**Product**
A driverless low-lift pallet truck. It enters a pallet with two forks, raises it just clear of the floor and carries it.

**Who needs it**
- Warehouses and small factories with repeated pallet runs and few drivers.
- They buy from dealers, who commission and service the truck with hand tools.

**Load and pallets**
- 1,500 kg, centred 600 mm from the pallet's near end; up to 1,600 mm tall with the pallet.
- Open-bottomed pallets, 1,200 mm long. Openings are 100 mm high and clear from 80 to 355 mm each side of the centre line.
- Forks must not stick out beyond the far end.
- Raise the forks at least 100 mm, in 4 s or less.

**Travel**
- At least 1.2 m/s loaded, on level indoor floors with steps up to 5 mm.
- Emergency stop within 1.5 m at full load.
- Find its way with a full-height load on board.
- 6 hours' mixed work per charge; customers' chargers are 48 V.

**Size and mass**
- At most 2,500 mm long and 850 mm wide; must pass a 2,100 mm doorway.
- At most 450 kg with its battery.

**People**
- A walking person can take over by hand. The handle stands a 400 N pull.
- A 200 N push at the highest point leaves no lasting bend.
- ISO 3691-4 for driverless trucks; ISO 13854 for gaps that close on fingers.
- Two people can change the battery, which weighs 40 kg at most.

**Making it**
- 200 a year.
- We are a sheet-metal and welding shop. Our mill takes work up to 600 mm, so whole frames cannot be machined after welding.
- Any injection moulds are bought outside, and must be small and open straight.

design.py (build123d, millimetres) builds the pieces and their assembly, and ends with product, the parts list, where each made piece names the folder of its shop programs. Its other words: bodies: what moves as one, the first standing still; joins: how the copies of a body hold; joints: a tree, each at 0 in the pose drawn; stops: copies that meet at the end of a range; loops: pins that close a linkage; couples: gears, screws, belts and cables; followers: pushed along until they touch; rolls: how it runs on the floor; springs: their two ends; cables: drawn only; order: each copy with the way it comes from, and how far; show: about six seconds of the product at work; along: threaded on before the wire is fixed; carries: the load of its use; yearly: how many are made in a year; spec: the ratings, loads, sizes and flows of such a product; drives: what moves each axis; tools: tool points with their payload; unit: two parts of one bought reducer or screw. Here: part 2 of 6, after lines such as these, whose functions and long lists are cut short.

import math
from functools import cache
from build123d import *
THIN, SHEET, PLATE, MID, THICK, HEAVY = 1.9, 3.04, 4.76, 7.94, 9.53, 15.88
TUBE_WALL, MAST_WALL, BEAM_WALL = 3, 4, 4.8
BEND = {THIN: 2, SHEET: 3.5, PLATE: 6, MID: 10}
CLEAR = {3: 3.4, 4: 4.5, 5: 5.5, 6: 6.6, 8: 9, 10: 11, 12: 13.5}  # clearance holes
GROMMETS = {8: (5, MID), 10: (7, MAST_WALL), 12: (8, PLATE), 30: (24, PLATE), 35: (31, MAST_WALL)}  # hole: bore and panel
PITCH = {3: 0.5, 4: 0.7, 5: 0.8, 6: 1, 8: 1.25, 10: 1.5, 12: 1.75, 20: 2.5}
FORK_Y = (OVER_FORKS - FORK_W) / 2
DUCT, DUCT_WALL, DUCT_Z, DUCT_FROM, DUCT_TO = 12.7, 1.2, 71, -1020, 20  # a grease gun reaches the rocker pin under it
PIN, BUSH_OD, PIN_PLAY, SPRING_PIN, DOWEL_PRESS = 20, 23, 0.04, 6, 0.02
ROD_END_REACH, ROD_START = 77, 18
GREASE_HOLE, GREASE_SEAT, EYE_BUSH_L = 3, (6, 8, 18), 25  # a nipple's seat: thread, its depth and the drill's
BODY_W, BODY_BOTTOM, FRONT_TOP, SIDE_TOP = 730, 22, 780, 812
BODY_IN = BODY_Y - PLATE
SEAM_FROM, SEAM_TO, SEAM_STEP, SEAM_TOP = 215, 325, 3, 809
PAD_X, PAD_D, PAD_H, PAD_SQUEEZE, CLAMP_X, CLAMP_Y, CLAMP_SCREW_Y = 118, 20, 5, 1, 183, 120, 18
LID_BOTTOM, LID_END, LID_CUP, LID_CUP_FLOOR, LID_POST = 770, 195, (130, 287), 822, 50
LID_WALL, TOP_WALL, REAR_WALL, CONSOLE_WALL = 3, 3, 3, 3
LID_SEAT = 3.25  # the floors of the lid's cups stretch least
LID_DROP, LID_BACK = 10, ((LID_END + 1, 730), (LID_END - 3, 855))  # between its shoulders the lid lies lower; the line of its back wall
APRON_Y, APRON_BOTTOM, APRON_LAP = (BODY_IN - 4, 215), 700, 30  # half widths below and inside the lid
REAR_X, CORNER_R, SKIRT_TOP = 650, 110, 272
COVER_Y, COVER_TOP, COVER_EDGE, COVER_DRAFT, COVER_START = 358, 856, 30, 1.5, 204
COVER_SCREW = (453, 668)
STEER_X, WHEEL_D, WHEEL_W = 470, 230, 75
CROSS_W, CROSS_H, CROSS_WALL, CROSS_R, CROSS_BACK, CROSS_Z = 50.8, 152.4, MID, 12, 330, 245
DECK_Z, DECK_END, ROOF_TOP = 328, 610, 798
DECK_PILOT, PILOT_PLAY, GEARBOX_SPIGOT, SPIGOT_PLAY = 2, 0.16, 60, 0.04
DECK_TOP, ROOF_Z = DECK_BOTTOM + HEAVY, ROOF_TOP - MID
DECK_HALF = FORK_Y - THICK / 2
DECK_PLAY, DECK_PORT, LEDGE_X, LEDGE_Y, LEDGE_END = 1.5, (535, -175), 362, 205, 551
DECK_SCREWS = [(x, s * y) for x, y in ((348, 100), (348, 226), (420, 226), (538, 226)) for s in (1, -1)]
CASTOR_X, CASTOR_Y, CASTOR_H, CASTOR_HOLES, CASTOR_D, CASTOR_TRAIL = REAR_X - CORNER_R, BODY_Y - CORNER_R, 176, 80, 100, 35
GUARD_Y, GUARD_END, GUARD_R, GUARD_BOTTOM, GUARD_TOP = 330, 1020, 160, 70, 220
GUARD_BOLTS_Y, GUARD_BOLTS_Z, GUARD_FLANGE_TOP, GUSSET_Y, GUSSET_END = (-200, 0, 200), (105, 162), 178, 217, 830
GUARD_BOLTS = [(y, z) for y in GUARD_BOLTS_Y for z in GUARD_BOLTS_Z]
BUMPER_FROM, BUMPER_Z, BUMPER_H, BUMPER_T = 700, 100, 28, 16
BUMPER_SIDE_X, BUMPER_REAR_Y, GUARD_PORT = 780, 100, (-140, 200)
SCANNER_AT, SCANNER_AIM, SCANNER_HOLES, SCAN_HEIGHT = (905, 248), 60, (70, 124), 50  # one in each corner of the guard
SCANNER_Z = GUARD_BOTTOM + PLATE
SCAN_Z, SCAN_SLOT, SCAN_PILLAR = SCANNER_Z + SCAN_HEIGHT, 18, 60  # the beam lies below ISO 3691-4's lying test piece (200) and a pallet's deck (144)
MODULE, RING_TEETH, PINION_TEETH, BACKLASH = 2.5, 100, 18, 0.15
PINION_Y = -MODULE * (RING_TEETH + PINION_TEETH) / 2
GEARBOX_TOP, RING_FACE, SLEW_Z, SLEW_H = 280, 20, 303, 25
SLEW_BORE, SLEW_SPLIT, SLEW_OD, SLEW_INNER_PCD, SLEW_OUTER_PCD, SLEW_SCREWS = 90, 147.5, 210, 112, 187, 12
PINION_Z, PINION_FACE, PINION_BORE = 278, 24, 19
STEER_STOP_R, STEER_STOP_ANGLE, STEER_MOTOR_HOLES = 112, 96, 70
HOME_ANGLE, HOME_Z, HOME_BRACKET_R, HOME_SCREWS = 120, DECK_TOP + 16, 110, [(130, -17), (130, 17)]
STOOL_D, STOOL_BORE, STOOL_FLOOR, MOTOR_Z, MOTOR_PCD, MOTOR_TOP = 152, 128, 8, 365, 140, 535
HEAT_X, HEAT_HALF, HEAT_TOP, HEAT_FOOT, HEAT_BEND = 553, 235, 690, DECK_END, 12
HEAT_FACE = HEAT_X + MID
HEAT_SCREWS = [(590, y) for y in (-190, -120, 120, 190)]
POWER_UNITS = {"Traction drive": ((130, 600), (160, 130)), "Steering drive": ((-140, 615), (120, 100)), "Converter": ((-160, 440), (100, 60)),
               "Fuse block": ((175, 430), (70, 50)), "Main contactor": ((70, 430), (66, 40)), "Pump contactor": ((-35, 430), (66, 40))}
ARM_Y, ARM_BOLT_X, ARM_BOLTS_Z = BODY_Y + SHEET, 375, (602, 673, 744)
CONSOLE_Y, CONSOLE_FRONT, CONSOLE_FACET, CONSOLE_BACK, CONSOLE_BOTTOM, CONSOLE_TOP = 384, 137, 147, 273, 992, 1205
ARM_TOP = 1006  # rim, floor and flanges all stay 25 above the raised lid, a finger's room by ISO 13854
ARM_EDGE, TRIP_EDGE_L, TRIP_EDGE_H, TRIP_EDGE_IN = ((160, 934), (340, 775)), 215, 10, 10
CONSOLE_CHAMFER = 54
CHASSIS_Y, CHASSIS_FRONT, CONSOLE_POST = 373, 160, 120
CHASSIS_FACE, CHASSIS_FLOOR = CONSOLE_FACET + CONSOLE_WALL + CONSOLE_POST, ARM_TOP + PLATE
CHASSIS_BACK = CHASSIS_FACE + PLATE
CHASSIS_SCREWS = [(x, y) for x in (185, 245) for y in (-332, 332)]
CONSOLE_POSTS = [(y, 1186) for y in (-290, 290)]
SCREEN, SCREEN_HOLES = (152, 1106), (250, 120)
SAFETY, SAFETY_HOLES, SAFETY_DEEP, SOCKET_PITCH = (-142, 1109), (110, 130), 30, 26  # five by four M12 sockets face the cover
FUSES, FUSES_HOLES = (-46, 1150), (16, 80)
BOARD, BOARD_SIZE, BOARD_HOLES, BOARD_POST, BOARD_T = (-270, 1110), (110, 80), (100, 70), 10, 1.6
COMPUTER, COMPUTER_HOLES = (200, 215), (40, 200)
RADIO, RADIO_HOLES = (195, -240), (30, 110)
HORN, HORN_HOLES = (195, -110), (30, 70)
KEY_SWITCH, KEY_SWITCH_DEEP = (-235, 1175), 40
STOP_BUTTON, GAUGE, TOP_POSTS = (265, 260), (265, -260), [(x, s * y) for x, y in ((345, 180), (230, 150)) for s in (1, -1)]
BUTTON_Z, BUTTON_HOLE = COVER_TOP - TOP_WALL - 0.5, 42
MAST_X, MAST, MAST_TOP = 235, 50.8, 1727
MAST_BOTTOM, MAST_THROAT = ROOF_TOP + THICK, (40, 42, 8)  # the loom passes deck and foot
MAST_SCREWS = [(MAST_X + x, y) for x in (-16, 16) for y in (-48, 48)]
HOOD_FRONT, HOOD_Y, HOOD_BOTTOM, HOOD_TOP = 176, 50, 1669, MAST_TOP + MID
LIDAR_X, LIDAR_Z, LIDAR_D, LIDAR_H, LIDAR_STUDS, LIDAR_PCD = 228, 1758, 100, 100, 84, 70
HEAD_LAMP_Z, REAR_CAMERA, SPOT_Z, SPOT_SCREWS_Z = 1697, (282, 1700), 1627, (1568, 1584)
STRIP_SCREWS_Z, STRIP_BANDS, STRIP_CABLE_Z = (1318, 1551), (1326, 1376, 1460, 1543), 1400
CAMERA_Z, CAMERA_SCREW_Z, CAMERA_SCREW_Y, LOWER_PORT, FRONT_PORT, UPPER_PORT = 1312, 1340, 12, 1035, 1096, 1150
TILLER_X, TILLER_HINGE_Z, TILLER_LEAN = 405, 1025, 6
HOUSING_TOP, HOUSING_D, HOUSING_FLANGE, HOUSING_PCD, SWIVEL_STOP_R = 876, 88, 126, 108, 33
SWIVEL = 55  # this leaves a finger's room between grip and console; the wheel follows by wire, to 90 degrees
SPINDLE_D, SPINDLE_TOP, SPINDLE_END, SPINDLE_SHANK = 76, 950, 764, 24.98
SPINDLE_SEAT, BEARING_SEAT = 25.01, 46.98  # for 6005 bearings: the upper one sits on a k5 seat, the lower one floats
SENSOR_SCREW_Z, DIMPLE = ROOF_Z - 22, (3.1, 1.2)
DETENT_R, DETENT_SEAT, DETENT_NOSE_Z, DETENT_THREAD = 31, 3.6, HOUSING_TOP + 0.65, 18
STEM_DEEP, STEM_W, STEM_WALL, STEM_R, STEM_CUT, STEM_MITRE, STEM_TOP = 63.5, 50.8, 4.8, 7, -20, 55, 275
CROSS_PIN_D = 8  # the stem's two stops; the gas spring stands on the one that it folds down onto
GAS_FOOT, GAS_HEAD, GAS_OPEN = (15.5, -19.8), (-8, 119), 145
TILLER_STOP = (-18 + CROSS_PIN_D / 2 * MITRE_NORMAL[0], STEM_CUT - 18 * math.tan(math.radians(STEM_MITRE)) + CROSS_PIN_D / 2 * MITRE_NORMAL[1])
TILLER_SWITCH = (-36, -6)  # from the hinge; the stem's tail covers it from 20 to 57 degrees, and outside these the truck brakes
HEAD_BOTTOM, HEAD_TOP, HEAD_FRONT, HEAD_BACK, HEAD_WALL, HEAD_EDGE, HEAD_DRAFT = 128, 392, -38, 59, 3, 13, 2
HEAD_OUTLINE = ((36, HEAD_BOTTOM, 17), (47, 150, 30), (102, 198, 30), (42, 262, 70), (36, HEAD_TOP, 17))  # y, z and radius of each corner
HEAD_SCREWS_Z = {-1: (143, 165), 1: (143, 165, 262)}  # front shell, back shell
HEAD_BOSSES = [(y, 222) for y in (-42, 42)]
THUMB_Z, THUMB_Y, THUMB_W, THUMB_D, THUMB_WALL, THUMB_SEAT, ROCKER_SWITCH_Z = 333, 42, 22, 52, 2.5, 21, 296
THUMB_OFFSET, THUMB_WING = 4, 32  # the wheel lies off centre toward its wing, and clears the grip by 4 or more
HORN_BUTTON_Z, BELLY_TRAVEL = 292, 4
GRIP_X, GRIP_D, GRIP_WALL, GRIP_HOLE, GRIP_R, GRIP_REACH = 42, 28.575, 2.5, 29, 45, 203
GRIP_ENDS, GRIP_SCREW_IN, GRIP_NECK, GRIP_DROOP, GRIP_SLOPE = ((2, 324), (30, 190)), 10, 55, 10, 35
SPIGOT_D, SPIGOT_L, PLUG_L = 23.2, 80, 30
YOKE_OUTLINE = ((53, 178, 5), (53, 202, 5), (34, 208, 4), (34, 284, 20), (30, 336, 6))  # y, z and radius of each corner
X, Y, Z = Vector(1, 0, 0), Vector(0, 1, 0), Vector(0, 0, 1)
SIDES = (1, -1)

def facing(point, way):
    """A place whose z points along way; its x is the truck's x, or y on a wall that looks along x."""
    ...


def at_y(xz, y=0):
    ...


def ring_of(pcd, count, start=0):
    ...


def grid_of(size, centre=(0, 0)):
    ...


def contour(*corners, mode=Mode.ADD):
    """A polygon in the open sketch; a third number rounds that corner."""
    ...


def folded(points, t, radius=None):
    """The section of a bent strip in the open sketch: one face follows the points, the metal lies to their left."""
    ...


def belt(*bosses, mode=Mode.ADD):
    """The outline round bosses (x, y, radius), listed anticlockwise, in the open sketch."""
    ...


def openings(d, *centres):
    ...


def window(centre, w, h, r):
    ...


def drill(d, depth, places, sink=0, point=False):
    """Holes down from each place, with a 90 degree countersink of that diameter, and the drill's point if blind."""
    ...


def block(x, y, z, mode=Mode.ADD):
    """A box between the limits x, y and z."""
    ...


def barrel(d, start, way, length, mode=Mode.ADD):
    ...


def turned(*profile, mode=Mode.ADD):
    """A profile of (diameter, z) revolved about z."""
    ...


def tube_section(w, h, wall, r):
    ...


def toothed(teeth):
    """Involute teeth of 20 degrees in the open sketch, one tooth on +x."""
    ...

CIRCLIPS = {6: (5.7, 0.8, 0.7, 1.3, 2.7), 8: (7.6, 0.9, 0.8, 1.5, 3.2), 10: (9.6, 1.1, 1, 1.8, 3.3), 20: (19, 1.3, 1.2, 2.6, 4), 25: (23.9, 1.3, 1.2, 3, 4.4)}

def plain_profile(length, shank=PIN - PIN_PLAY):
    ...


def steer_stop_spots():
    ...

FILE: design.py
@cache
def deck_blank():
    """About the steering axis, underside on z = 0, as cut"""
    with BuildPart() as deck:
        with BuildSketch():
            with Locations(((CROSS_BACK + DECK_PLAY + DECK_END) / 2 - STEER_X, 0)):
                RectangleRounded(DECK_END - CROSS_BACK - DECK_PLAY, 2 * (DECK_HALF - DECK_PLAY), 8)
            openings(STOOL_D + 6, (0, 0))
            openings(GEARBOX_SPIGOT - 3, (0, PINION_Y))
            openings(34, (DECK_PORT[0] - STEER_X, DECK_PORT[1]))  # cables to the guard
        extrude(amount=HEAVY)
    return deck.part


@cache
def make_drive_deck():
    """Finished on its own and bolted in. The slewing ring's seat and pilot and the steering gearbox's bore are cut together, and set the gears' centres"""
    on_top = lambda spots: [Pos(x, y, HEAVY) for x, y in spots]
    with BuildPart() as deck:
        add(deck_blank())
        drill(SLEW_OD + PILOT_PLAY, DECK_PILOT, [Rot(180, 0, 0)])
        drill(GEARBOX_SPIGOT + SPIGOT_PLAY, HEAVY, on_top([(0, PINION_Y)]))
        drill(6, HEAVY, on_top(grid_of((STEER_MOTOR_HOLES,) * 2, (0, PINION_Y)) + [(x - STEER_X, y) for x, y in HEAT_SCREWS]))
        drill(8, HEAVY, on_top([(x - STEER_X, y) for x, y in DECK_SCREWS]))
        drill(5, HEAVY, [Rot(0, 0, HOME_ANGLE) * at for at in on_top(HOME_SCREWS)])
        drill(8 - DOWEL_PRESS, HEAVY, on_top(steer_stop_spots()))
        drill(CLEAR[8], HEAVY, on_top(ring_of(SLEW_OUTER_PCD, SLEW_SCREWS, 15)), sink=18)
    return deck.part


@cache
def make_castor_pad():
    inner = CORNER_R - PLATE
    with BuildPart() as pad:
        with BuildSketch():
            contour((-95, -58, 10), (inner, -58), (inner, inner, inner), (-95, inner))
            openings(CLEAR[8], *grid_of((CASTOR_HOLES,) * 2))
        extrude(amount=THICK / 2, both=True)
    return pad.part


@cache
def make_castor_shim():  # it comes out when the drive tyre has worn by its thickness
    with BuildPart() as shim:
        with BuildSketch():
            RectangleRounded(104, 104, 10)
            openings(CLEAR[8], *grid_of((CASTOR_HOLES,) * 2))
        extrude(amount=SHEET)
    return shim.part


@cache
def make_top_deck():
    edge = [(COVER_START + 2, BODY_IN - 6, 8), (SEAM_TO + 3, BODY_IN - 6), (SEAM_TO + 3, BODY_IN), (398, BODY_IN), (398, 275, 10), (445, 268, 10), (445, 120, 20), (478, 70, 20)]
    with BuildPart() as deck:
        with BuildSketch():
            contour(*[(x, -y, *r) for x, y, *r in edge], *edge[::-1])
            window((MAST_X, 0), *MAST_THROAT)
            openings(40, (TILLER_X, 0))
            openings(56, STOP_BUTTON, GAUGE)
            openings(8, *MAST_SCREWS)
            openings(6, *[(TILLER_X + x, y) for x, y in ring_of(HOUSING_PCD, 4, 45)])
            openings(5, *TOP_POSTS)
            openings(4, (TILLER_X, -40), (TILLER_X, 40))
        extrude(amount=MID)
    return deck.part


COVER_SEATS = [facing((COVER_SCREW[0], s * (COVER_Y - (COVER_SCREW[0] - TILLER_X) * math.tan(math.radians(COVER_DRAFT))), COVER_SCREW[1]),
                      (math.sin(math.radians(COVER_DRAFT)), s * math.cos(math.radians(COVER_DRAFT)), 0)) for s in SIDES]
BRACKET_X = 420


@cache
def make_cover_bracket():
    seat = lambda along: tuple((COVER_SEATS[0] * Pos(along, 0, -REAR_WALL)).position)[:2]
    with BuildPart() as bracket:
        with BuildSketch():
            folded([seat(16), seat(BRACKET_X - COVER_SCREW[0]), (seat(BRACKET_X - COVER_SCREW[0])[0], FORK_Y + THICK / 2)], PLATE)
        extrude(amount=15, both=True)
        drill(5, PLATE + 1, [Pos(0, 0, -COVER_SCREW[1]) * COVER_SEATS[0] * Pos(0, 0, 0.5 - REAR_WALL)])
    return bracket.part


def guard_plan(start, grow=0):
    return [(start, -GUARD_Y - grow), (GUARD_END + grow, -GUARD_Y - grow), (GUARD_END + grow, GUARD_Y + grow), (start, GUARD_Y + grow)]


def bumper_seats(inset):
    """Places on the hoop, looking inward, from which screws hold the bumper."""
    return [*[facing((BUMPER_SIDE_X, s * (GUARD_Y - inset), BUMPER_Z), -Y * s) for s in SIDES], *[facing((GUARD_END - inset, s * BUMPER_REAR_Y, BUMPER_Z), -X) for s in SIDES]]


@cache
def make_guard_hoop():
    with BuildPart() as hoop:
        with BuildSketch(Plane.XY.offset(GUARD_BOTTOM)):
            folded(guard_plan(626), PLATE, GUARD_R - PLATE)
        extrude(amount=GUARD_TOP - GUARD_BOTTOM)
        for s in SIDES:  # along the bumper's top, each scanner looks out to the rear and down its flank
            block((BUMPER_FROM, GUARD_END), (s * SCAN_PILLAR / 2, s * GUARD_Y), (SCAN_Z - SCAN_SLOT / 2, SCAN_Z + SCAN_SLOT / 2), Mode.SUBTRACT)
        drill(CLEAR[5], PLATE, bumper_seats(PLATE))
        drill(10, PLATE, [facing((BUMPER_FROM + 25, -GUARD_Y, BUMPER_Z), -Y)])  # the bumper's lead
    return hoop.part


SCANNERS = [Pos(SCANNER_AT[0], s * SCANNER_AT[1], SCANNER_Z) * Rot(0, 0, s * SCANNER_AIM) for s in SIDES]
SCANNER_SCREWS = [at * Pos(x, y, 0) for at in SCANNERS for x, y in grid_of(SCANNER_HOLES)]


@cache
def make_guard_floor():
    plan = guard_plan(REAR_X + BEND[PLATE] + PLATE + 4, -PLATE)
    with BuildPart() as floor:
        with BuildSketch(Plane.XY.offset(GUARD_BOTTOM)):
            contour(plan[0], *[(*p, GUARD_R - PLATE) for p in plan[1:3]], plan[3])
        extrude(amount=PLATE)
        with BuildSketch(Plane.XZ):
            folded([(REAR_X, GUARD_FLANGE_TOP), (REAR_X, GUARD_BOTTOM), (REAR_X + 40, GUARD_BOTTOM)], PLATE)
        extrude(amount=240, both=True)
        drill(CLEAR[8], PLATE, [facing((REAR_X + PLATE, y, z), X) for y, z in GUARD_BOLTS])
        drill(5, PLATE, SCANNER_SCREWS)
    return floor.part


@cache
def make_guard_gusset():
    wall, floor, top, end = REAR_X + PLATE, GUARD_BOTTOM + PLATE, GUARD_FLANGE_TOP - 4, GUSSET_END
    with BuildPart() as gusset:
        with BuildSketch(Plane.XZ):
            contour((wall, top), (wall, floor + 12), (wall + 12, floor), (end, floor), (end, floor + 10, 5), (wall + 15, top, 10))
        extrude(amount=PLATE / 2, both=True)
    return gusset.part


@cache
def make_heat_plate():
    with BuildPart() as plate:
        with BuildSketch(Plane.XZ):
            folded([(HEAT_X, HEAT_TOP), (HEAT_X, DECK_TOP), (HEAT_FOOT, DECK_TOP)], MID, HEAT_BEND)
        extrude(amount=HEAT_HALF, both=True)
        with BuildSketch(Plane.YZ.offset(HEAT_X)):
            with Locations((0, 503)):
                RectangleRounded(400, 44, 15)  # cables pass to the motors
        extrude(amount=MID, mode=Mode.SUBTRACT)
        drill(CLEAR[6], MID, [Pos(x, y, DECK_TOP + MID) for x, y in HEAT_SCREWS])
        drill(5, MID, [facing((HEAT_FACE, y, z), X) for centre, size in POWER_UNITS.values() for y, z in grid_of(size, centre)])
    return plate.part


# ---------------------------------------------------------------- steering parts

RING_PROFILE = [(71.6, GEARBOX_TOP), (MODULE * (RING_TEETH + 2), GEARBOX_TOP), (MODULE * (RING_TEETH + 2), GEARBOX_TOP + RING_FACE), (136, GEARBOX_TOP + RING_FACE), (136, SLEW_Z),
                (SLEW_BORE - 0.04, SLEW_Z), (SLEW_BORE - 0.04, SLEW_Z + 3), (SLEW_BORE - 2, SLEW_Z + 4), (70, SLEW_Z + 4), (70, GEARBOX_TOP + 0.8)]
PINION_PROFILE = [(PINION_BORE + 1, 0), (MODULE * (PINION_TEETH + 2), 0), (MODULE * (PINION_TEETH + 2), PINION_FACE), (PINION_BORE + 1, PINION_FACE), (PINION_BORE, PINION_FACE - 0.5), (PINION_BORE, 0.5)]
STOOL_PROFILE = [(50, DECK_Z - 4), (SLEW_BORE - 2, DECK_Z - 4), (SLEW_BORE - 0.04, DECK_Z - 3), (SLEW_BORE - 0.04, DECK_Z), (136, DECK_Z), (136, DECK_Z + 2), (STOOL_D, DECK_Z + 2), (STOOL_D, MOTOR_Z),
                 (STOOL_BORE + 1.6, MOTOR_Z), (STOOL_BORE, MOTOR_Z - 0.8), (STOOL_BORE, DECK_Z + STOOL_FLOOR), (50, DECK_Z + STOOL_FLOOR)]
HOME_WAY = X.rotate(Axis.Z, HOME_ANGLE)
HOME_TARGET = facing(HOME_WAY * (STOOL_D / 2) + Z * HOME_Z, HOME_WAY)  # a steel screw head, which the home switch sees straight ahead


@cache
def make_ring_gear():
    with BuildPart() as gear:
        with BuildSketch(Plane.XY.offset(GEARBOX_TOP)):
            toothed(RING_TEETH)
        extrude(amount=RING_FACE)
        turned(*[(min(d, 200), z) for d, z in RING_PROFILE])
        turned((0, GEARBOX_TOP), RING_PROFILE[0], *RING_PROFILE[:-3:-1], (0, SLEW_Z + 4), mode=Mode.SUBTRACT)
        drill(CLEAR[8], SLEW_Z - GEARBOX_TOP, [Pos(x, y, SLEW_Z) for x, y in ring_of(SLEW_INNER_PCD, SLEW_SCREWS)])
        drill(8 - DOWEL_PRESS, RING_FACE, [Pos(-STEER_STOP_R, 0, GEARBOX_TOP + RING_FACE)])
    return gear.part


@cache
def make_pinion():
    with BuildPart() as pinion:
        with BuildSketch():
            toothed(PINION_TEETH)
            Rectangle(PINION_BORE / 2 + 2.8, 6, align=(Align.MIN, Align.CENTER), mode=Mode.SUBTRACT)  # DIN 6885 keyway
        extrude(amount=PINION_FACE)
        turned((0, 0), PINION_PROFILE[0], *PINION_PROFILE[:2:-1], (0, PINION_FACE), mode=Mode.SUBTRACT)
    return pinion.part


@cache
def make_motor_stool():
    with BuildPart() as stool:
        turned(*STOOL_PROFILE)
        drill(CLEAR[8], STOOL_FLOOR, [Pos(x, y, DECK_Z + STOOL_FLOOR) for x, y in ring_of(SLEW_INNER_PCD, SLEW_SCREWS)])
        drill(6, 16, [Pos(x, y, MOTOR_Z) for x, y in ring_of(MOTOR_PCD, 4, 45)])
        drill(5, 20, [Pos(x, y, MOTOR_Z) for x, y in ring_of(MOTOR_PCD, 4, 45)], point=True)
        drill(6, (STOOL_D - STOOL_BORE) / 2 + 1, [HOME_TARGET])
    return stool.part


# ---------------------------------------------------------------- formed covers; each body is its outside, less an inset all round

def drafted(y0, y1, z, slope):
    """A wedge along x between y0 and y1 at height z, narrowing upward, to keep from the open part."""
    with BuildSketch(Plane.YZ) as ends:
        Polygon((y0 - 40 * slope, z - 40), (y1 + 40 * slope, z - 40), (y1 - 120 * slope, z + 120), (y0 + 120 * slope, z + 120), align=None)
    extrude(ends.sketch, amount=1000, both=True, mode=Mode.INTERSECT)


def dish(place, w, h, r, depth, inset):
    """A drafted hollow of that depth below place, cut in the open part."""
    with BuildSketch(Plane(place).offset(-depth - inset)) as floor:
        RectangleRounded(w + 2 * inset, h + 2 * inset, r + inset) if r < w / 2 else Circle(r + inset)
    extrude(floor.sketch, amount=depth + inset + 20, taper=-8, mode=Mode.SUBTRACT)


def lid_section(inset, drop, skirt):
    """The lid's roof climbs toward the mast; drop lowers it between the shoulders."""
    foot, crest = LID_BACK
    with BuildSketch() as shape:
        contour((5.5 + drop / 5, 730), (foot[0] - drop / 5, foot[1]), (crest[0] - drop / 5, crest[1] - drop, 16), (105, 835 - drop, 320), (7.5 + drop / 5, 800 - drop / 2, 24))
        if inset:
            offset(amount=-inset)
        with Locations((100, LID_BOTTOM - skirt)):
            Rectangle(400, 200, align=(Align.CENTER, Align.MIN), mode=Mode.INTERSECT)
    add(shape.sketch)


@cache
def lid_body(inset, skirt=0):
    slope = math.tan(math.radians(3))
    with BuildPart() as shoulder:
        with BuildSketch(Plane.XZ):
            lid_section(inset, 0, skirt)
        extrude(amount=-400)
        drafted(226 + inset, COVER_Y + 1 - inset, LID_BOTTOM, slope)
        for side, radius in ((-1, 15), (1, 12)):
            fillet([e for f in shoulder.faces().filter_by(GeomType.PLANE) if f.normal_at().Y * side > 0.9 for e in f.edges() if e.center().Z > LID_BOTTOM - skirt + 1], radius - inset)
        dish(Pos(*LID_CUP, 842), 48, 48, 24, 842 - LID_CUP_FLOOR + (LID_SEAT - inset if inset else 0), inset)
        fillet([e for e in shoulder.edges() if e.geom_type not in (GeomType.CIRCLE, GeomType.LINE) and math.dist(tuple(e @ 0.5)[:2], LID_CUP) < 35], 6 - inset)
    with BuildPart() as lid:
        with BuildSketch(Plane.XZ):
            lid_section(inset, LID_DROP, skirt)
        extrude(amount=250, both=True)
        dish(Pos(LID_END - 40, 0, 837), 26, 90, 8, 14, inset)  # finger grip
        fillet([e for e in lid.edges() if abs(e.center().Y) < 60 and LID_END - 70 < e.center().X < LID_END - 18 and e.length < 100 and min((e @ 0).Z, (e @ 1).Z) > 825 - inset], 5 - inset)
        add([shoulder.part, shoulder.part.mirror(Plane.XZ)])
    return lid.part


@cache
def make_battery_lid():
    with BuildPart() as lid:
        add(lid_body(0))
        add(lid_body(LID_WALL, 5), mode=Mode.SUBTRACT)
        drill(CLEAR[5], 10, [Pos(LID_CUP[0], s * LID_CUP[1], LID_CUP_FLOOR) for s in SIDES])
    return lid.part


def apron_place():
    """On the inside of the lid's back wall, level with its rim; y runs up the wall and z into the lid."""
    foot, crest = at_y(LID_BACK[0]), at_y(LID_BACK[1]) - Z * LID_DROP
    up = (crest - foot).normalized()
    return Location(Plane(origin=foot - X * (LID_DROP / 5) + up * ((LID_BOTTOM - foot.Z) / up.Z), x_dir=-Y, z_dir=up.cross(Y))) * Pos(0, 0, LID_WALL)


@cache
def make_lid_apron():
    """It carries the lid's back wall on down, so that no slot opens above the top cover when the forks are up"""
    wide, narrow = APRON_Y
    side = [(wide, APRON_BOTTOM - LID_BOTTOM, 8), (wide, -1, 3), (narrow, -1, 3), (narrow, APRON_LAP, 8)]
    with BuildPart() as apron:
        with BuildSketch():
            contour(*side, *[(-x, y, r) for x, y, r in side[::-1]])
        extrude(amount=LID_WALL)
    return apron.part


@cache
def top_body(inset, skirt=0):
    slope = math.tan(math.radians(3))
    low = SIDE_TOP - 2 - skirt
    with BuildPart() as cover:
        with BuildSketch(Plane.XY.offset(low)):
            with Locations(((COVER_START + TILLER_X + 60) / 2, 0)):
                Rectangle(TILLER_X + 60 - COVER_START - 2 * (inset - skirt * slope), 2 * (COVER_Y - inset + skirt * slope))  # the rising side walls pass it by 2
        extrude(amount=COVER_TOP - inset - low, taper=3)
        fillet(cover.edges().group_by(Axis.Z)[-1].filter_by(Axis.X), COVER_EDGE - inset)
        fillet([e for e in cover.edges() if not COVER_START + 10 < e.center().X < TILLER_X + 50 and e.center().Z > low + 1], 8 - inset)
    return cover.part


MAST_NOTCH = (270, 70, 10)  # its end, half width and corner radius


@cache
def make_top_cover():
    with BuildPart() as cover:
        add(top_body(0))
        add(top_body(TOP_WALL, 5), mode=Mode.SUBTRACT)
        block((TILLER_X - 0.5, 600), (-400, 400), (700, 900), Mode.SUBTRACT)
        with BuildSketch(Plane.XY.offset(COVER_TOP)):
            with Locations((MAST_NOTCH[0] - 50, 0)):
                RectangleRounded(100, 2 * MAST_NOTCH[1], MAST_NOTCH[2])
            with Locations((TILLER_X, 0)):
                Circle(HOUSING_D / 2 + 2)
        extrude(amount=-60, mode=Mode.SUBTRACT)
        drill(BUTTON_HOLE, 10, [Pos(*STOP_BUTTON, COVER_TOP)])
        drill(52.5, 10, [Pos(*GAUGE, COVER_TOP)])
        drill(CLEAR[5], 10, [Pos(x, y, COVER_TOP) for x, y in TOP_POSTS])
    return cover.part


@cache
def rear_body(inset):
    """It runs on past its front and lower rims, where the formed sheet is trimmed off."""
    slope, rake, start = math.tan(math.radians(COVER_DRAFT)), 0.04, TILLER_X - 10
    side = lambda x: COVER_Y - inset - (x + rake * (SKIRT_TOP - COVER_SCREW[1]) - TILLER_X) * slope
    roof = lambda x: COVER_TOP - inset - (x - TILLER_X) * slope
    back = REAR_X - 2 - inset
    with BuildPart() as cover:
        with BuildSketch(Plane.XY.offset(SKIRT_TOP)) as plan:
            contour((300, -side(300)), (back, -side(back), CORNER_R - 8 - inset), (back, side(back), CORNER_R - 8 - inset), (300, side(300)))
        extrude(plan.sketch, amount=700, both=True, dir=(-rake, 0, 1))
        with BuildSketch(Plane.XZ):
            knee = 525 - inset * math.tan(math.radians(17))
            contour((start, 225), (700, 240), (700, roof(knee) - (700 - knee) * math.tan(math.radians(35.5))), (knee, roof(knee), 170 - inset), (start, roof(start)))
        extrude(amount=400, both=True, mode=Mode.INTERSECT)
        crown = [f for f in cover.faces() if f.normal_at().Z > 0.5]
        rim = [e for f in crown for e in f.edges() if e.center().X > start + 1 and sum(any(e.is_same(o) for o in g.edges()) for g in crown) == 1]
        fillet(rim, COVER_EDGE - inset)
    return cover.part


@cache
def make_rear_cover():
    with BuildPart() as cover:
        add(rear_body(0))
        add(rear_body(REAR_WALL), mode=Mode.SUBTRACT)
        block((TILLER_X + 0.5, 700), (-400, 400), (SKIRT_TOP + 1, 900), Mode.INTERSECT)
        drill(HOUSING_D + 4, 20, [Pos(TILLER_X, 0, COVER_TOP)])
        drill(CLEAR[5], 10, [at * Pos(0, 0, 1) for at in COVER_SEATS])
    return cover.part


@cache
def console_body(inset):
    """A faceted shell, open behind and below: the upper corners of its face lie back behind a bevel."""
    r, slope = 7, math.tan(math.radians(1.5))  # edge radius and draft
    y, top, cut = CONSOLE_Y - r, CONSOLE_TOP - r, CONSOLE_CHAMFER - 4
    with BuildPart() as core:
        with BuildSketch(Plane.YZ.offset(CONSOLE_BACK + 10)):
            contour((-y, 930), (y, 930), (y, top - cut), (y - cut, top), (cut - y, top), (-y, top - cut))
        extrude(amount=CONSOLE_FRONT + r - CONSOLE_BACK - 10, taper=math.degrees(math.atan(slope)))
        with BuildSketch(Plane.XZ):
            contour((CONSOLE_FRONT + r, CONSOLE_BOTTOM + 18), (CONSOLE_FRONT + r, 900), (CONSOLE_FRONT + r + 55, 900))
        extrude(amount=400, both=True, mode=Mode.SUBTRACT)
        for s in SIDES:
            with BuildSketch(Plane.YZ.offset(CONSOLE_FACET + r)) as facet:
                contour((s * 185, 1260), (s * 207, 1112), (s * 420, 1026), (s * 420, 1260))
            with BuildSketch(Plane.YZ.offset(CONSOLE_FRONT)) as mouth:
                add(facet.sketch_local)
                offset(amount=CONSOLE_FACET + r - CONSOLE_FRONT, kind=Kind.INTERSECTION)
            loft([facet.sketch.face(), mouth.sketch.face()], ruled=True, mode=Mode.SUBTRACT)
        offset(amount=r - inset, kind=Kind.ARC)
    return core.part


CONSOLE_NOTCH = (MAST_X - MAST / 2 - 4, MAST / 2 + 4, 8)  # its end, half width and corner radius
CONSOLE_VENT, CONSOLE_VENT_DEEP = (CONSOLE_FRONT + 20, 50, 8), 13  # the slot in the upper front edge, which lets the horn out


@cache
def make_console_cover():
    with BuildPart() as cover:
        add(console_body(0))
        add(console_body(CONSOLE_WALL), mode=Mode.SUBTRACT)
        block((0, CONSOLE_BACK), (-400, 400), (CONSOLE_BOTTOM, 1300), Mode.INTERSECT)
        with BuildSketch(Plane.XY.offset(CONSOLE_TOP + 1)):
            with Locations((CONSOLE_BACK, 0)):
                RectangleRounded(2 * (CONSOLE_BACK - CONSOLE_NOTCH[0]), 2 * CONSOLE_NOTCH[1], CONSOLE_NOTCH[2])
        extrude(amount=-20, mode=Mode.SUBTRACT)
        with BuildSketch(Plane.XY.offset(CONSOLE_TOP)):
            with Locations((CONSOLE_VENT[0] - 30, 0)):
                RectangleRounded(60, 2 * CONSOLE_VENT[1], CONSOLE_VENT[2])
        extrude(amount=-CONSOLE_VENT_DEEP, mode=Mode.SUBTRACT)
        drill(CLEAR[5], 10, [facing((CONSOLE_FACET, y, z), -X) for y, z in CONSOLE_POSTS])
    return cover.part


# ---------------------------------------------------------------- console and mast

@cache
def make_left_arm():
    outer = ARM_Y + MID
    with BuildPart() as arm:
        with BuildSketch(Plane.YZ):
            folded([(outer, 560), (outer, ARM_TOP), (310, ARM_TOP)], MID)
        extrude(amount=420)
        with BuildSketch(Plane.XZ):
            contour((340, 573, 8), (401, 573, 8), (401, 792, 50), (CONSOLE_BACK, 936, 30), (CONSOLE_BACK, ARM_TOP), (CHASSIS_FRONT, ARM_TOP), (*ARM_EDGE[0], 20), (*ARM_EDGE[1], 30))
            openings(CLEAR[10], *[(ARM_BOLT_X, z) for z in ARM_BOLTS_Z])
        extrude(amount=-outer, mode=Mode.INTERSECT)
        drill(6, MID, [Pos(x, y, ARM_TOP) for x, y in CHASSIS_SCREWS if y > 0])
    return arm.part


@cache
def make_right_arm():
    with BuildPart() as arm:
        add(make_left_arm())
        mirror(about=Plane.XZ, mode=Mode.REPLACE)
    return arm.part


@cache
def make_arm_shim():  # it lets the rising side wall pass the arm
    with BuildPart() as shim:
        with BuildSketch(Plane.XZ):
            with Locations((ARM_BOLT_X, ARM_BOLTS_Z[1])):
                RectangleRounded(46, 190, 6)
            openings(CLEAR[10], *[(ARM_BOLT_X, z) for z in ARM_BOLTS_Z])
        extrude(amount=SHEET / 2, both=True)
    return shim.part


FLOOR_SCREWS = grid_of(COMPUTER_HOLES, COMPUTER) + grid_of(RADIO_HOLES, RADIO) + grid_of(HORN_HOLES, HORN)
WALL_SCREWS = grid_of(SAFETY_HOLES, SAFETY) + grid_of(FUSES_HOLES, FUSES)

@cache
def make_console_chassis():
    top, cut = CONSOLE_TOP - 5, CONSOLE_CHAMFER - 2
    with BuildPart() as chassis:
        with BuildSketch(Plane.XZ):
            folded([(CHASSIS_FRONT, ARM_TOP), (CHASSIS_BACK, ARM_TOP), (CHASSIS_BACK, top)], PLATE)
        extrude(amount=CHASSIS_Y, both=True)
        with BuildSketch(Plane.YZ):
            contour((-CHASSIS_Y, 980), (CHASSIS_Y, 980), (CHASSIS_Y, top - cut, 6), (CHASSIS_Y - cut, top, 6), (cut - CHASSIS_Y, top, 6), (-CHASSIS_Y, top - cut, 6))
            window(SCREEN, 238, 148, 2)
            window((0, ARM_TOP), MAST + 6, 30, 3)  # the mast passes
        extrude(amount=CHASSIS_BACK, mode=Mode.INTERSECT)
        drill(CLEAR[6], PLATE, [Pos(x, y, CHASSIS_FLOOR) for x, y in CHASSIS_SCREWS])
        drill(4, PLATE, [Pos(x, y, CHASSIS_FLOOR) for x, y in FLOOR_SCREWS])
        for d, spots in ((22.3, [KEY_SWITCH]), (CLEAR[5], CONSOLE_POSTS), (4, grid_of(SCREEN_HOLES, SCREEN) + WALL_SCREWS), (CLEAR[3], grid_of(BOARD_HOLES, BOARD))):
            drill(d, PLATE, [facing((CHASSIS_BACK, y, z), X) for y, z in spots])
    return chassis.part


@cache
def make_lamp_board():
    with BuildPart() as board:
        with BuildSketch():
            Rectangle(*BOARD_SIZE)
            openings(3.2, *grid_of(BOARD_HOLES))
        extrude(amount=BOARD_T)
    return board.part


MAST_PORTS = [facing(way * (MAST / 2) + Z * z, way) for way, z in ((Y, LOWER_PORT), (-Y, LOWER_PORT), (-X, FRONT_PORT), (Y, UPPER_PORT))]  # inside the console


@cache
def make_mast():
    half = MAST / 2
    with BuildPart() as mast:
        with BuildSketch(Plane.XY.offset(MAST_BOTTOM)):
            tube_section(MAST, MAST, MAST_WALL, 5)
        extrude(amount=MAST_TOP - MAST_BOTTOM)
        drill(35, MAST_WALL, MAST_PORTS)
        for s in SIDES:  # cable holes and threads for what the mast carries
            drill(10, MAST_WALL, [facing((0, s * half, STRIP_CABLE_Z), Y * s), facing((s * half, 0, HEAD_LAMP_Z), X * s)])
            drill(4, MAST_WALL, [facing((0, s * half, z), Y * s) for z in STRIP_SCREWS_Z] + [facing((-half, s * CAMERA_SCREW_Y, CAMERA_SCREW_Z), -X)])
        drill(10, MAST_WALL, [facing((-half, 0, CAMERA_Z), -X), facing((half, 0, SPOT_Z), X)])
        drill(4, MAST_WALL, [facing((half, 0, z), X) for z in SPOT_SCREWS_Z])
    return mast.part


@cache
def make_mast_foot():
    with BuildPart() as foot:
        with BuildSketch():
            RectangleRounded(60, 128, 8)
            window((0, 0), *MAST_THROAT)
            openings(CLEAR[8], *[(x - MAST_X, y) for x, y in MAST_SCREWS])
        extrude(amount=THICK)
    return foot.part


@cache
def make_mast_cap():
    with BuildPart() as cap:
        with BuildSketch():
            RectangleRounded(2 * (LIDAR_X - HOOD_FRONT - THIN), 2 * (HOOD_Y - THIN), 3)
            openings(20, (0, 0))
            openings(5, *grid_of((LIDAR_STUDS,) * 2))
        extrude(amount=MID)
    return cap.part


@cache
def make_hood_front():
    with BuildPart() as front:
        with BuildSketch(Plane.YZ.offset(HOOD_FRONT)):
            with Locations((0, (HOOD_BOTTOM + HOOD_TOP) / 2)):
                Rectangle(2 * (HOOD_Y - THIN), HOOD_TOP - HOOD_BOTTOM)
            openings(22.3, (0, HEAD_LAMP_Z))
        extrude(amount=THIN)
    return front.part


@cache
def make_hood_cheek():
    with BuildPart() as cheek:
        with BuildSketch(Plane.XZ):
            contour((HOOD_FRONT, HOOD_BOTTOM), (288, HOOD_BOTTOM, 5), (305, 1718, 4), (278, HOOD_TOP), (HOOD_FRONT, HOOD_TOP))
            openings(CLEAR[4], REAR_CAMERA)
        extrude(amount=THIN / 2, both=True)
    return cheek.part


@cache
def make_lidar_plate():
    with BuildPart() as plate:
        with BuildSketch():
            RectangleRounded(102, 102, 8)
            openings(20, (0, 0))
            openings(CLEAR[5], *grid_of((LIDAR_STUDS,) * 2))
            openings(CLEAR[4], *ring_of(LIDAR_PCD, 3))
        extrude(amount=-PLATE)
    return plate.part


# ---------------------------------------------------------------- tiller

HOUSING_PROFILE = [(48, ROOF_TOP), (HOUSING_FLANGE, ROOF_TOP), (HOUSING_FLANGE, ROOF_TOP + 10), (HOUSING_D, ROOF_TOP + 10), (HOUSING_D, HOUSING_TOP - 1), (HOUSING_D - 2, HOUSING_TOP), (48, HOUSING_TOP),
                   (BEARING_SEAT, HOUSING_TOP - 0.5), (BEARING_SEAT, HOUSING_TOP - 12), (42, HOUSING_TOP - 12), (42, ROOF_TOP + 12), (BEARING_SEAT, ROOF_TOP + 12), (BEARING_SEAT, ROOF_TOP + 0.5)]
SPINDLE_CLIP_Z = ROOF_TOP - CIRCLIPS[25][1]
SPINDLE_PROFILE = [(13, SPINDLE_END), (SPINDLE_SHANK - 2, SPINDLE_END), (SPINDLE_SHANK, SPINDLE_END + 1), (SPINDLE_SHANK, SPINDLE_CLIP_Z), (CIRCLIPS[25][0], SPINDLE_CLIP_Z), (CIRCLIPS[25][0], ROOF_TOP),
                   (SPINDLE_SHANK, ROOF_TOP), (SPINDLE_SHANK, HOUSING_TOP - 13), (SPINDLE_SEAT, HOUSING_TOP - 12), (SPINDLE_SEAT, HOUSING_TOP), (31, HOUSING_TOP), (31, HOUSING_TOP + 2),
                   (SPINDLE_D, HOUSING_TOP + 2), (SPINDLE_D, SPINDLE_TOP - 1), (SPINDLE_D - 2, SPINDLE_TOP), (46, SPINDLE_TOP), (46, HOUSING_TOP + 14), (13, HOUSING_TOP + 14)]
DIMPLE_AT = facing((SPINDLE_SHANK / 2, 0, SENSOR_SCREW_Z), X)  # the angle sensor's screw enters here: it sets the zero and cannot slip
SWIVEL_GROOVE = (6.35, 6)  # width and depth


@cache
def make_tiller_housing():
    with BuildPart() as housing:
        turned(*HOUSING_PROFILE)
        with BuildSketch(Plane.XY.offset(HOUSING_TOP)):  # the spindle's dowel runs here
            SlotArc(CenterArc((0, 0), SWIVEL_STOP_R, -SWIVEL, 2 * SWIVEL), SWIVEL_GROOVE[0])
        extrude(amount=-SWIVEL_GROOVE[1], mode=Mode.SUBTRACT)
        drill(2, 3, [Pos(-DETENT_R, 0, HOUSING_TOP)], sink=DETENT_SEAT, point=True)  # a ball keeps the tiller straight while the truck drives itself
        drill(CLEAR[6], 10, [Pos(x, y, ROOF_TOP + 10) for x, y in ring_of(HOUSING_PCD, 4, 45)])
    return housing.part


@cache
def make_tiller_spindle():
    with BuildPart() as spindle:
        turned(*SPINDLE_PROFILE)
        drill(*DIMPLE, [DIMPLE_AT], point=True)
        drill(6 - DOWEL_PRESS, 15, [facing((SWIVEL_STOP_R, 0, HOUSING_TOP + 2), -Z)], point=True)
        for d, depth in ((8, DETENT_THREAD), (6.8, SPINDLE_TOP - HOUSING_TOP)):  # the ball plunger is set from above
            drill(d, depth, [facing((-DETENT_R, 0, HOUSING_TOP + 2), -Z)])
    return spindle.part


def upright(spot):
    """A spot of the stem's frame, as x and z from the hinge with the tiller at rest."""
    p = (Rot(0, TILLER_LEAN, 0) * Pos(at_y(spot))).position
    return p.X, p.Z


@cache
def make_tiller_lug():
    low = SPINDLE_TOP - TILLER_HINGE_Z
    with BuildPart() as lug:
        with BuildSketch(Plane.XZ):
            contour((-19, low), (19, low), (19, low + 15, 15), (36, -25, 20), (14, 16, 14), (-14, 16, 14), (-36, -45, 15), (-19, low + 8, 5))
            openings(10, (0, 0))
            openings(CROSS_PIN_D, upright(GAS_FOOT), upright(TILLER_STOP))
        extrude(amount=PLATE / 2, both=True)
    return lug.part


@cache
def make_tiller_tab():  # on the left lug, for the tiller's brake switch
    x, z = TILLER_SWITCH
    with BuildPart() as tab:
        with BuildSketch(Plane.XZ):
            contour((x - 13, z + 13, 10), (x - 13, z - 13, 10), (-30, -34, 4), (-12, -34, 3), (-12, -14, 3), (x + 13, z + 13, 8))
            openings(12, TILLER_SWITCH)
        extrude(amount=PLATE / 2, both=True)
    return tab.part


@cache
def make_tiller_stem():
    rise = 40 * math.tan(math.radians(STEM_MITRE))
    with BuildPart() as stem:
        with BuildSketch(Plane.XY.offset(STEM_TOP)):
            tube_section(STEM_DEEP, STEM_W, STEM_WALL, STEM_R)
        extrude(amount=-STEM_TOP - 80)
        with BuildSketch(Plane.XZ):
            contour((-40, STEM_CUT - rise), (40, STEM_CUT + rise), (40, -100), (-40, -100))
            Circle(5)
            with Locations(GAS_HEAD):
                Circle(3)
        extrude(amount=STEM_W, both=True, mode=Mode.SUBTRACT)
        drill(5, STEM_WALL, [facing((s * STEM_DEEP / 2, 0, z), X * s) for s in SIDES for z in HEAD_SCREWS_Z[s]])
    return stem.part


THROTTLE_HALF = (18, 24, 18)
BELLY_NECK, HEAD_SEAT, STEM_PLAY = ((-6, 14), (-12, 12)), STEM_DEEP / 2 + HEAD_WALL, 0.3
GRIP_HOLE_X = GRIP_X - (GRIP_HOLE - GRIP_D) / 2
GRIP_SCREWS = [(s * (y + GRIP_SCREW_IN), z) for y, z in GRIP_ENDS for s in SIDES]


def tapered(spots, size, start, end, draft=0.5, mode=Mode.ADD):
    """A round or oblong feature of that size at x = start, which widens by its draft toward x = end."""
    for spot in spots:
        with BuildSketch(Plane.YZ.offset(start)) as section:
            with Locations(spot):
                Rectangle(*size) if isinstance(size, tuple) else Circle(size / 2)
        with BuildSketch(Plane.YZ.offset(end)) as mouth:
            add(section.sketch_local)
            offset(amount=abs(end - start) * math.tan(math.radians(draft)), kind=Kind.INTERSECTION)
        loft([section.sketch.face(), mouth.sketch.face()], ruled=True, mode=mode)


@cache
def head_body(side, inset):
    """The front (-1) or back (1) half of the flared head, less an inset; the halves part on x = 0."""
    with BuildPart() as body:
        with BuildSketch(Plane.YZ):
            contour(*HEAD_OUTLINE, *[(-y, z, r) for y, z, r in HEAD_OUTLINE[::-1]])
            if inset:
                offset(amount=-inset)
        extrude(amount=70, taper=HEAD_DRAFT)
        if side < 0:
            mirror(about=Plane.YZ, mode=Mode.REPLACE)
        with BuildSketch(Plane.XZ):
            contour((HEAD_FRONT, 100), (40, 100), (HEAD_BACK, 160, 40), (HEAD_BACK, 345, 40), (27, 420), (-12, 420), (HEAD_FRONT, 362, 60))
            if inset:
                offset(amount=-inset)
        extrude(amount=120, both=True, mode=Mode.INTERSECT)
        crown = [f for f in body.faces() if f.normal_at().X * side > 0.5]
        fillet([e for f in crown for e in f.edges() if sum(any(e.is_same(o) for o in g.edges()) for g in crown) == 1], HEAD_EDGE - inset)
    return body.part


@cache
def head_skin(side):
    """The outside of a shell, with the wells that its screws lie in."""
    with BuildPart() as skin:
        add(head_body(side, 0))
        tapered([(0, z) for z in HEAD_SCREWS_Z[side]], 11, side * HEAD_SEAT, side * 70, 1, Mode.SUBTRACT)
        if side > 0:
            tapered(HEAD_BOSSES, 9, HEAD_WALL, 70, 0.5, Mode.SUBTRACT)
    return skin.part


@cache
def head_shell(side):
    """As moulded."""
    deep, wide, high = [2 * half + 0.4 for half in THROTTLE_HALF]
    with BuildPart() as room:
        add(head_body(side, HEAD_WALL))
        tapered([(0, z) for z in HEAD_SCREWS_Z[side]], 15.5, side * STEM_DEEP / 2, side * 70, 1, Mode.SUBTRACT)
        tapered(HEAD_BOSSES, 13 if side > 0 else 7.6, 0, side * 70, 0.5, Mode.SUBTRACT)
        if side < 0:  # the throttle's cradle
            tapered([(0, THUMB_Z)], (wide + 3.4, high + 3.4), 0, -70, 0.5, Mode.SUBTRACT)
            tapered([(y, THUMB_Z) for y in (-12, 12)], (22, high - 0.4), HEAD_FRONT + HEAD_WALL, -deep / 2)
            tapered([(0, THUMB_Z)], (wide, high), -deep / 2, 1)
            tapered([(0, THUMB_Z)], (30, high + 12), -14, 1)
        else:  # a rib keeps the throttle in its cradle
            tapered([(0, THUMB_Z + 12)], (90, 1.6), deep / 2, 70, 0.5, Mode.SUBTRACT)
    with BuildPart() as shell:
        add(head_skin(side))
        add(room.part, mode=Mode.SUBTRACT)
        tapered([(0, HEAD_BOTTOM)], (STEM_W + 2 * STEM_PLAY, 16), side * STEM_DEEP / 2, -side, 1, Mode.SUBTRACT)
        tapered([(0, HEAD_TOP)], (BELLY_NECK[1][1] * 2 + 0.5, 12), BELLY_NECK[0][side > 0] + side * 0.25, -side, 0.5, Mode.SUBTRACT)
        barrel(9.6, (0, -50, THUMB_Z), Y, 100, Mode.SUBTRACT)
        drill(CLEAR[5], HEAD_WALL, [facing((side * HEAD_SEAT, 0, z), X * side) for z in HEAD_SCREWS_Z[side]])
        if side < 0:
            block((HEAD_FRONT, HEAD_FRONT + HEAD_WALL), (-22.2, 22.2), (ROCKER_SWITCH_Z - 12.2, ROCKER_SWITCH_Z + 12.2), Mode.SUBTRACT)
            tapered(HEAD_BOSSES, 2.9, HEAD_FRONT + HEAD_WALL - 0.5, 1, 0.55, Mode.SUBTRACT)
        else:
            drill(4.6, HEAD_WALL, [facing((HEAD_WALL, y, z), X) for y, z in HEAD_BOSSES])
            drill(10, HEAD_WALL + 1, [facing((HEAD_BACK, y, z), X) for y, z in GRIP_SCREWS])  # the heads pass, and bear on the grips
            drill(12.3, HEAD_WALL + 1, [facing((HEAD_BACK, 0, HORN_BUTTON_Z), X)])
    return shell.part


@cache
def make_head_front():
    with BuildPart() as shell:
        add(head_shell(-1))
    return shell.part


@cache
def make_head_back():
    with BuildPart() as shell:
        add(head_shell(1))
        drill(GRIP_HOLE, 200, [facing((GRIP_HOLE_X, 100, z), Y) for _, z in GRIP_ENDS])
    return shell.part


def grip_corners():
    """The left grip's centre line, as y and z."""
    (upper_y, upper), (lower_y, lower) = GRIP_ENDS
    droop, slope = math.radians(GRIP_DROOP), math.radians(GRIP_SLOPE)
    far = GRIP_REACH - GRIP_R + GRIP_R * math.cos((slope - droop) / 2) / math.sin((slope + droop) / 2)
    high = upper - (far - GRIP_NECK) * math.tan(droop)
    return [(upper_y, upper), (GRIP_NECK, upper), (far, high), (far - (high - lower) / math.tan(slope), lower), (lower_y, lower)]


@cache
def make_grip():
    with BuildPart() as grip:
        with BuildLine(Plane.YZ) as path:
            FilletPolyline(*grip_corners(), radius=GRIP_R)
        with BuildSketch(Plane(origin=path.line @ 0, z_dir=path.line % 0)):
            Circle(GRIP_D / 2)
            Circle(GRIP_D / 2 - GRIP_WALL, mode=Mode.SUBTRACT)
        sweep()
        drill(CLEAR[5], GRIP_D, [facing((GRIP_D / 2, y, z), X) for y, z in GRIP_SCREWS if y > 0])
    return grip.part


@cache
def make_grip_yoke():
    """Welded astride the stem's end. All four ends of the grips are screwed to it, and the shells carry none of their load"""
    slot = STEM_W / 2 + 0.1
    side = [(slot, STEM_TOP), (slot, YOKE_OUTLINE[0][1]), *YOKE_OUTLINE]
    with BuildPart() as yoke:
        with BuildSketch(Plane.YZ.offset(GRIP_X - GRIP_D / 2)):
            contour(*side, *[(-y, z, *r) for y, z, *r in side[::-1]])
            openings(8, (0, HORN_BUTTON_Z))  # the horn button's lead
            openings(5, *GRIP_SCREWS)
        extrude(amount=-MID)
    return yoke.part


@cache
def make_grip_spigot():  # it joins the upper ends of the grips
    with BuildPart() as spigot:
        turned(*plain_profile(SPIGOT_L, SPIGOT_D))
        drill(CLEAR[5], SPIGOT_D, [facing((SPIGOT_D / 2, 0, along), X) for along, _ in GRIP_SCREWS[:2]])
    return spigot.part


@cache
def make_grip_plug():  # it fills a grip's lower end, so that the screw does not crush the tube
    with BuildPart() as core:
        turned(*plain_profile(PLUG_L, SPIGOT_D))
        drill(CLEAR[5], SPIGOT_D, [facing((SPIGOT_D / 2, 0, PLUG_L / 2 - GRIP_SCREW_IN), X)])
    return core.part


@cache
def thumb_body(inset):
    """About its shaft, inner face on z = 0, with a wing for the thumb."""
    with BuildPart() as wheel:
        with BuildSketch():
            with PolarLocations(THUMB_OFFSET, 1, 45):
                Circle(THUMB_D / 2 - inset)
        extrude(amount=THUMB_W - inset, taper=HEAD_DRAFT)
        fillet(wheel.edges().group_by(Axis.Z)[-1], 8 - inset)
        with BuildSketch():
            belt((0, 0, 14 - inset), (*ring_of(2 * THUMB_WING, 1, 45)[0], 7 - inset))
        extrude(amount=THUMB_W + 6 - inset, taper=HEAD_DRAFT)
        fillet(wheel.edges().group_by(Axis.Z)[-1], 3.5 - inset)
        if inset:
            turned((0, 0), (11.6, 0), (12, THUMB_W + 6), (0, THUMB_W + 6), mode=Mode.SUBTRACT)
        else:
            turned((0, THUMB_SEAT), (7, THUMB_SEAT), (7.3, THUMB_W + 6), (0, THUMB_W + 6), mode=Mode.SUBTRACT)
    return wheel.part


@cache
def make_thumb_wheel():
    with BuildPart() as wheel:
        add(thumb_body(0))
        add(thumb_body(THUMB_WALL), mode=Mode.SUBTRACT)
        with BuildSketch():
            Rectangle(6.5, 6.5)
        extrude(amount=THUMB_SEAT - 3, taper=0.6, mode=Mode.SUBTRACT)
        drill(CLEAR[3], 3, [Pos(0, 0, THUMB_SEAT)])
    return wheel.part


# ---------------------------------------------------------------- standard parts

def hexagon(across, z0, z1, mode=Mode.ADD):
    with BuildSketch(Plane.XY.offset(z0)) as flats:
        RegularPolygon(across / 2, 6, major_radius=False)
    extrude(flats.sketch, amount=z1 - z0, mode=mode)


def shank(d, length):
    lead = min(0.6, 0.12 * d)
    return [(0, -length), (d - 2 * lead, -length), (d, lead - length)]


@cache
def cap_screw(d, length):  # ISO 4762
    head, key = {3: (5.5, 2.5), 4: (7, 3), 5: (8.5, 4), 6: (10, 5), 8: (13, 6), 10: (16, 8), 12: (18, 10)}[d]
    with BuildPart() as screw:
        turned(*shank(d, length), (d, 0), (head, 0), (head, 0.9 * d), (head - 0.2 * d, d), (0, d))
        hexagon(key, 0.45 * d, d, Mode.SUBTRACT)
    return screw.part


@cache
def button_screw(d, length):  # ISO 7380
    head, key = {3: (5.7, 2), 4: (7.6, 2.5), 5: (9.5, 3), 6: (10.5, 4), 8: (14, 5), 10: (17.5, 6)}[d]
    with BuildPart() as screw:
        turned(*shank(d, length), (d, 0), (head, 0), (head, 0.08 * d), (0.9 * head, 0.22 * d), (0.68 * head, 0.42 * d), (1.2 * key, 0.55 * d), (0, 0.55 * d))
        hexagon(key, 0.22 * d, 0.55 * d, Mode.SUBTRACT)
    return screw.part


@cache
def sunk_screw(d, length):  # ISO 10642
    with BuildPart() as screw:
        turned(*shank(d, length), (d, -0.62 * d), (2.24 * d, 0), (0, 0))
        hexagon(0.625 * d, -0.44 * d, 0, Mode.SUBTRACT)
    return screw.part


@cache
def tapping_screw(d, length):
    with BuildPart() as screw:
        turned((0, -length), (0.8, -length), (d, 0.8 * d - length), (d, 0), (8, 0), (8, 2), (5.2, 3.5), (0, 3.5))
        block((-2, 2), (-0.5, 0.5), (1.6, 4), Mode.SUBTRACT)
        block((-0.5, 0.5), (-2, 2), (1.6, 4), Mode.SUBTRACT)
    return screw.part


@cache
def make_stud():  # threaded rod M5 x 40
    with BuildPart() as stud:
        turned(*shank(5, 40), (5, 0), (0, 0))
    return stud.part


@cache
def nut(d, across, high):
    with BuildPart() as part:
        hexagon(across, 0, high)
        edge = min(0.06 * across, high / 4)
        turned((d, 0), (across, 0), (1.16 * across, edge), (1.16 * across, high - edge), (across, high), (d, high), mode=Mode.INTERSECT)
    return part.part


@cache
def lock_nut(d, across, high, over_all):  # ISO 10511
    with BuildPart() as part:
        add(nut(d, across, high))
        turned((d, high), (0.94 * across, high), (0.8 * across, over_all), (d, over_all))
    return part.part


@cache
def make_battery_pad():
    with BuildPart() as pad:
        turned((0, 0), (PAD_D, 0), (0.84 * PAD_D, -PAD_H), (0, -PAD_H))
    return pad.part


@cache
def make_plunger_body():
    """M8 x 16, its nose on z = 0."""
    with BuildPart() as body:
        turned((0, -16), (6.7, -16), (8, -15.4), (8, -0.6), (6.7, 0), (4.44, 0), (4.44, -0.27), (4.6, -0.27), (4.6, -9.9), (0, -9.9))
        block((-4, 4), (-0.6, 0.6), (-16, -14.5), Mode.SUBTRACT)
    return body.part


@cache
def make_plunger_ball():
    with BuildPart() as ball:
        with Locations((0, 0, -0.75)):
            Sphere(2.25)
    return ball.part


@cache
def set_screw(d, length):  # ISO 4026
    with BuildPart() as screw:
        turned(*shank(d, length), (d, 0), (0, 0))
        hexagon(d / 2, -0.4 * length, 0, Mode.SUBTRACT)
    return screw.part


@cache
def grommet(hole):
    """A push-in grommet for thick walls; the wall's outer face lies on z = 0."""
    bore, panel = GROMMETS[hole]
    with BuildPart() as ring:
        turned((bore, 1.5), (hole + 3, 1.5), (hole + 4, 0), (hole, 0), (hole, -panel), (hole + 2.4, -panel), (hole, -panel - 1.5), (bore, -panel - 1.5))
    return ring.part


@cache
def make_tube_bush():
    inside = DUCT - 2 * DUCT_WALL + 0.2
    with BuildPart() as bush:
        for size, radius, length in ((DUCT, 2, 1.5), (inside, 0.9, -10)):
            with BuildSketch():
                RectangleRounded(size, size, radius)
                Circle(3, mode=Mode.SUBTRACT)
            extrude(amount=length)
    return bush.part


@cache
def make_wheel_seal():  # DIN 3760, 30 x 47 x 7, as it is before it goes on its shaft
    with BuildPart() as seal:
        turned((33, 0), (47.3, 0), (47.3, 7), (43, 7), (43, 2), (34.5, 2), (33, 4), (33, 6.5), (32, 6.5), (29, 5), (32.5, 2))
    return seal.part


@cache
def make_angle_sensor_hub():
    with BuildPart() as hub:
        turned((25.02, 0), (34, 0), (34, 22), (25.02, 22))
        drill(3, 6, [facing((17, 0, 4), X)])
    return hub.part


@cache
def sleeve(bore, outer, length):
    """A washer, spacer, bush or bearing ring on z = 0."""
    with BuildPart() as part:
        turned((bore, 0), (outer, 0), (outer, length), (bore, length))
    return part.part


@cache
def make_eye_bush():
    """Its grease hole lies on +x, toward the rod."""
    with BuildPart() as bush:
        add(sleeve(PIN, BUSH_OD, EYE_BUSH_L))
        barrel(4, (0, 0, EYE_BUSH_L / 2), X, BUSH_OD, Mode.SUBTRACT)
    return bush.part


@cache
def grease_nipple(d):  # DIN 3405 A, the flush kind
    with BuildPart() as nipple:
        turned(*shank(d, 5.5), (d, 0), (0, 0))
        hexagon(d + 1, 0, 3.5)
        drill(2, 3, [Pos(0, 0, 3.5)], sink=d - 1)
    return nipple.part


@cache
def dowel(d, length):  # ISO 8734
    with BuildPart() as pin:
        turned((0, 0), (0.9 * d, 0), (d, 0.2 * d), (d, length - 0.08 * d), (0.84 * d, length), (0, length))
    return pin.part


@cache
def spring_pin(d, length):  # ISO 8752, from z = 0 down
    wall, lead = d / 5, {4: 0.75, 6: 1.3}[d]
    with BuildPart() as pin:
        turned((d - 2 * wall, -length), (d - wall, -length), (d, lead - length), (d, -lead), (d - wall, 0), (d - 2 * wall, 0))
        block((-0.06 * d, 0.06 * d), (-d, 0), (-length, 0), Mode.SUBTRACT)
    return pin.part


@cache
def circlip(d):
    groove, _, t, wide, lug = CIRCLIPS[d]
    with BuildPart() as ring:
        with BuildSketch():
            with Locations((0, 0.2 * wide)):
                Circle(groove / 2 + 0.8 * wide)
            with Locations((0, -0.3 * groove)):
                Rectangle(2.9 * lug if d > 6 else 6, groove, align=(Align.CENTER, Align.MAX))
            Circle(groove / 2 + lug, mode=Mode.INTERSECT)
            Circle(groove / 2, mode=Mode.SUBTRACT)
            Rectangle(0.18 * d, d, align=(Align.CENTER, Align.MAX), mode=Mode.SUBTRACT)
            openings(0.42 * lug, *[(s * (0.09 * d + 0.45 * lug), -0.45 * (groove + lug)) for s in SIDES])
        extrude(amount=t)
    return ring.part


STANDOFFS = {(3, 10): (5.5, 0, 5), (5, 30): (8, 0, 12), (5, 50): (8, 8, 10), (5, 55): (8, 8, 10), (5, 120): (8, 0, 12)}  # across flats, stud, thread depth


@cache
def standoff(d, length):
    """Hexagon body on z = 0, with a stud below or else a second thread."""
    across, stud, depth = STANDOFFS[d, length]
    neck, undercut = d - 1.3 * PITCH[d], 1.5 * PITCH[d]
    with BuildPart() as post:
        with BuildSketch():
            RegularPolygon(across / 2, 6, major_radius=False, rotation=30)
        extrude(amount=length)
        turned((0, 0), (1.02 * across, 0), (1.18 * across, 0.08 * across), (1.18 * across, length - 0.08 * across), (1.02 * across, length), (0, length), mode=Mode.INTERSECT)
        drill(d, depth, [Pos(0, 0, length)])
        if stud:
            turned(*shank(d, stud), (d, -undercut), (neck, -undercut), (neck, 0), (0, 0))
        else:
            drill(d, depth, [Rot(180, 0, 0)])
    return post.part


@cache
def make_shaft_key():  # DIN 6885 A, 6 x 6 x 20
    with BuildPart() as key:
        with BuildSketch():
            SlotOverall(20, 6)
        extrude(amount=6)
        chamfer(key.edges().group_by(Axis.Z)[0] + key.edges().group_by(Axis.Z)[-1], 0.3)
    return key.part


def key_place(d, z):
    """The floor of the keyseat in an upright shaft, on its +x side."""
    return Location(Plane(origin=(d / 2 - 3.5, 0, z), x_dir=Z, z_dir=X))


def keyseat(d, z):
    with BuildSketch(Plane(key_place(d, z))) as seat:
        SlotOverall(20, 6)
    extrude(seat.sketch, amount=6, mode=Mode.SUBTRACT)


@cache
def make_rod_end():
    with BuildPart() as body:
        barrel(50, (0, -9, 0), Y, 18)
        barrel(27.5, (0, 0, -ROD_END_REACH), Z, ROD_END_REACH - 20.2)
        hexagon(30, -ROD_END_REACH, 10 - ROD_END_REACH)
        barrel(20, (0, 0, -ROD_END_REACH), Z, 33, Mode.SUBTRACT)
        Sphere(17.5, mode=Mode.SUBTRACT)
    return body.part


@cache
def make_rod_end_ball():
    with BuildPart() as ball:
        Sphere(17.47)
        Box(35, 25, 35, mode=Mode.INTERSECT)
        barrel(PIN, (0, -13, 0), Y, 26, Mode.SUBTRACT)
    return ball.part


@cache
def tread(d, rim, w):
    with BuildPart() as tyre:
        Cylinder(d / 2, w)
        fillet(tyre.edges().filter_by(GeomType.CIRCLE), d / 30)
        Cylinder(rim / 2, w, mode=Mode.SUBTRACT)
    return tyre.part
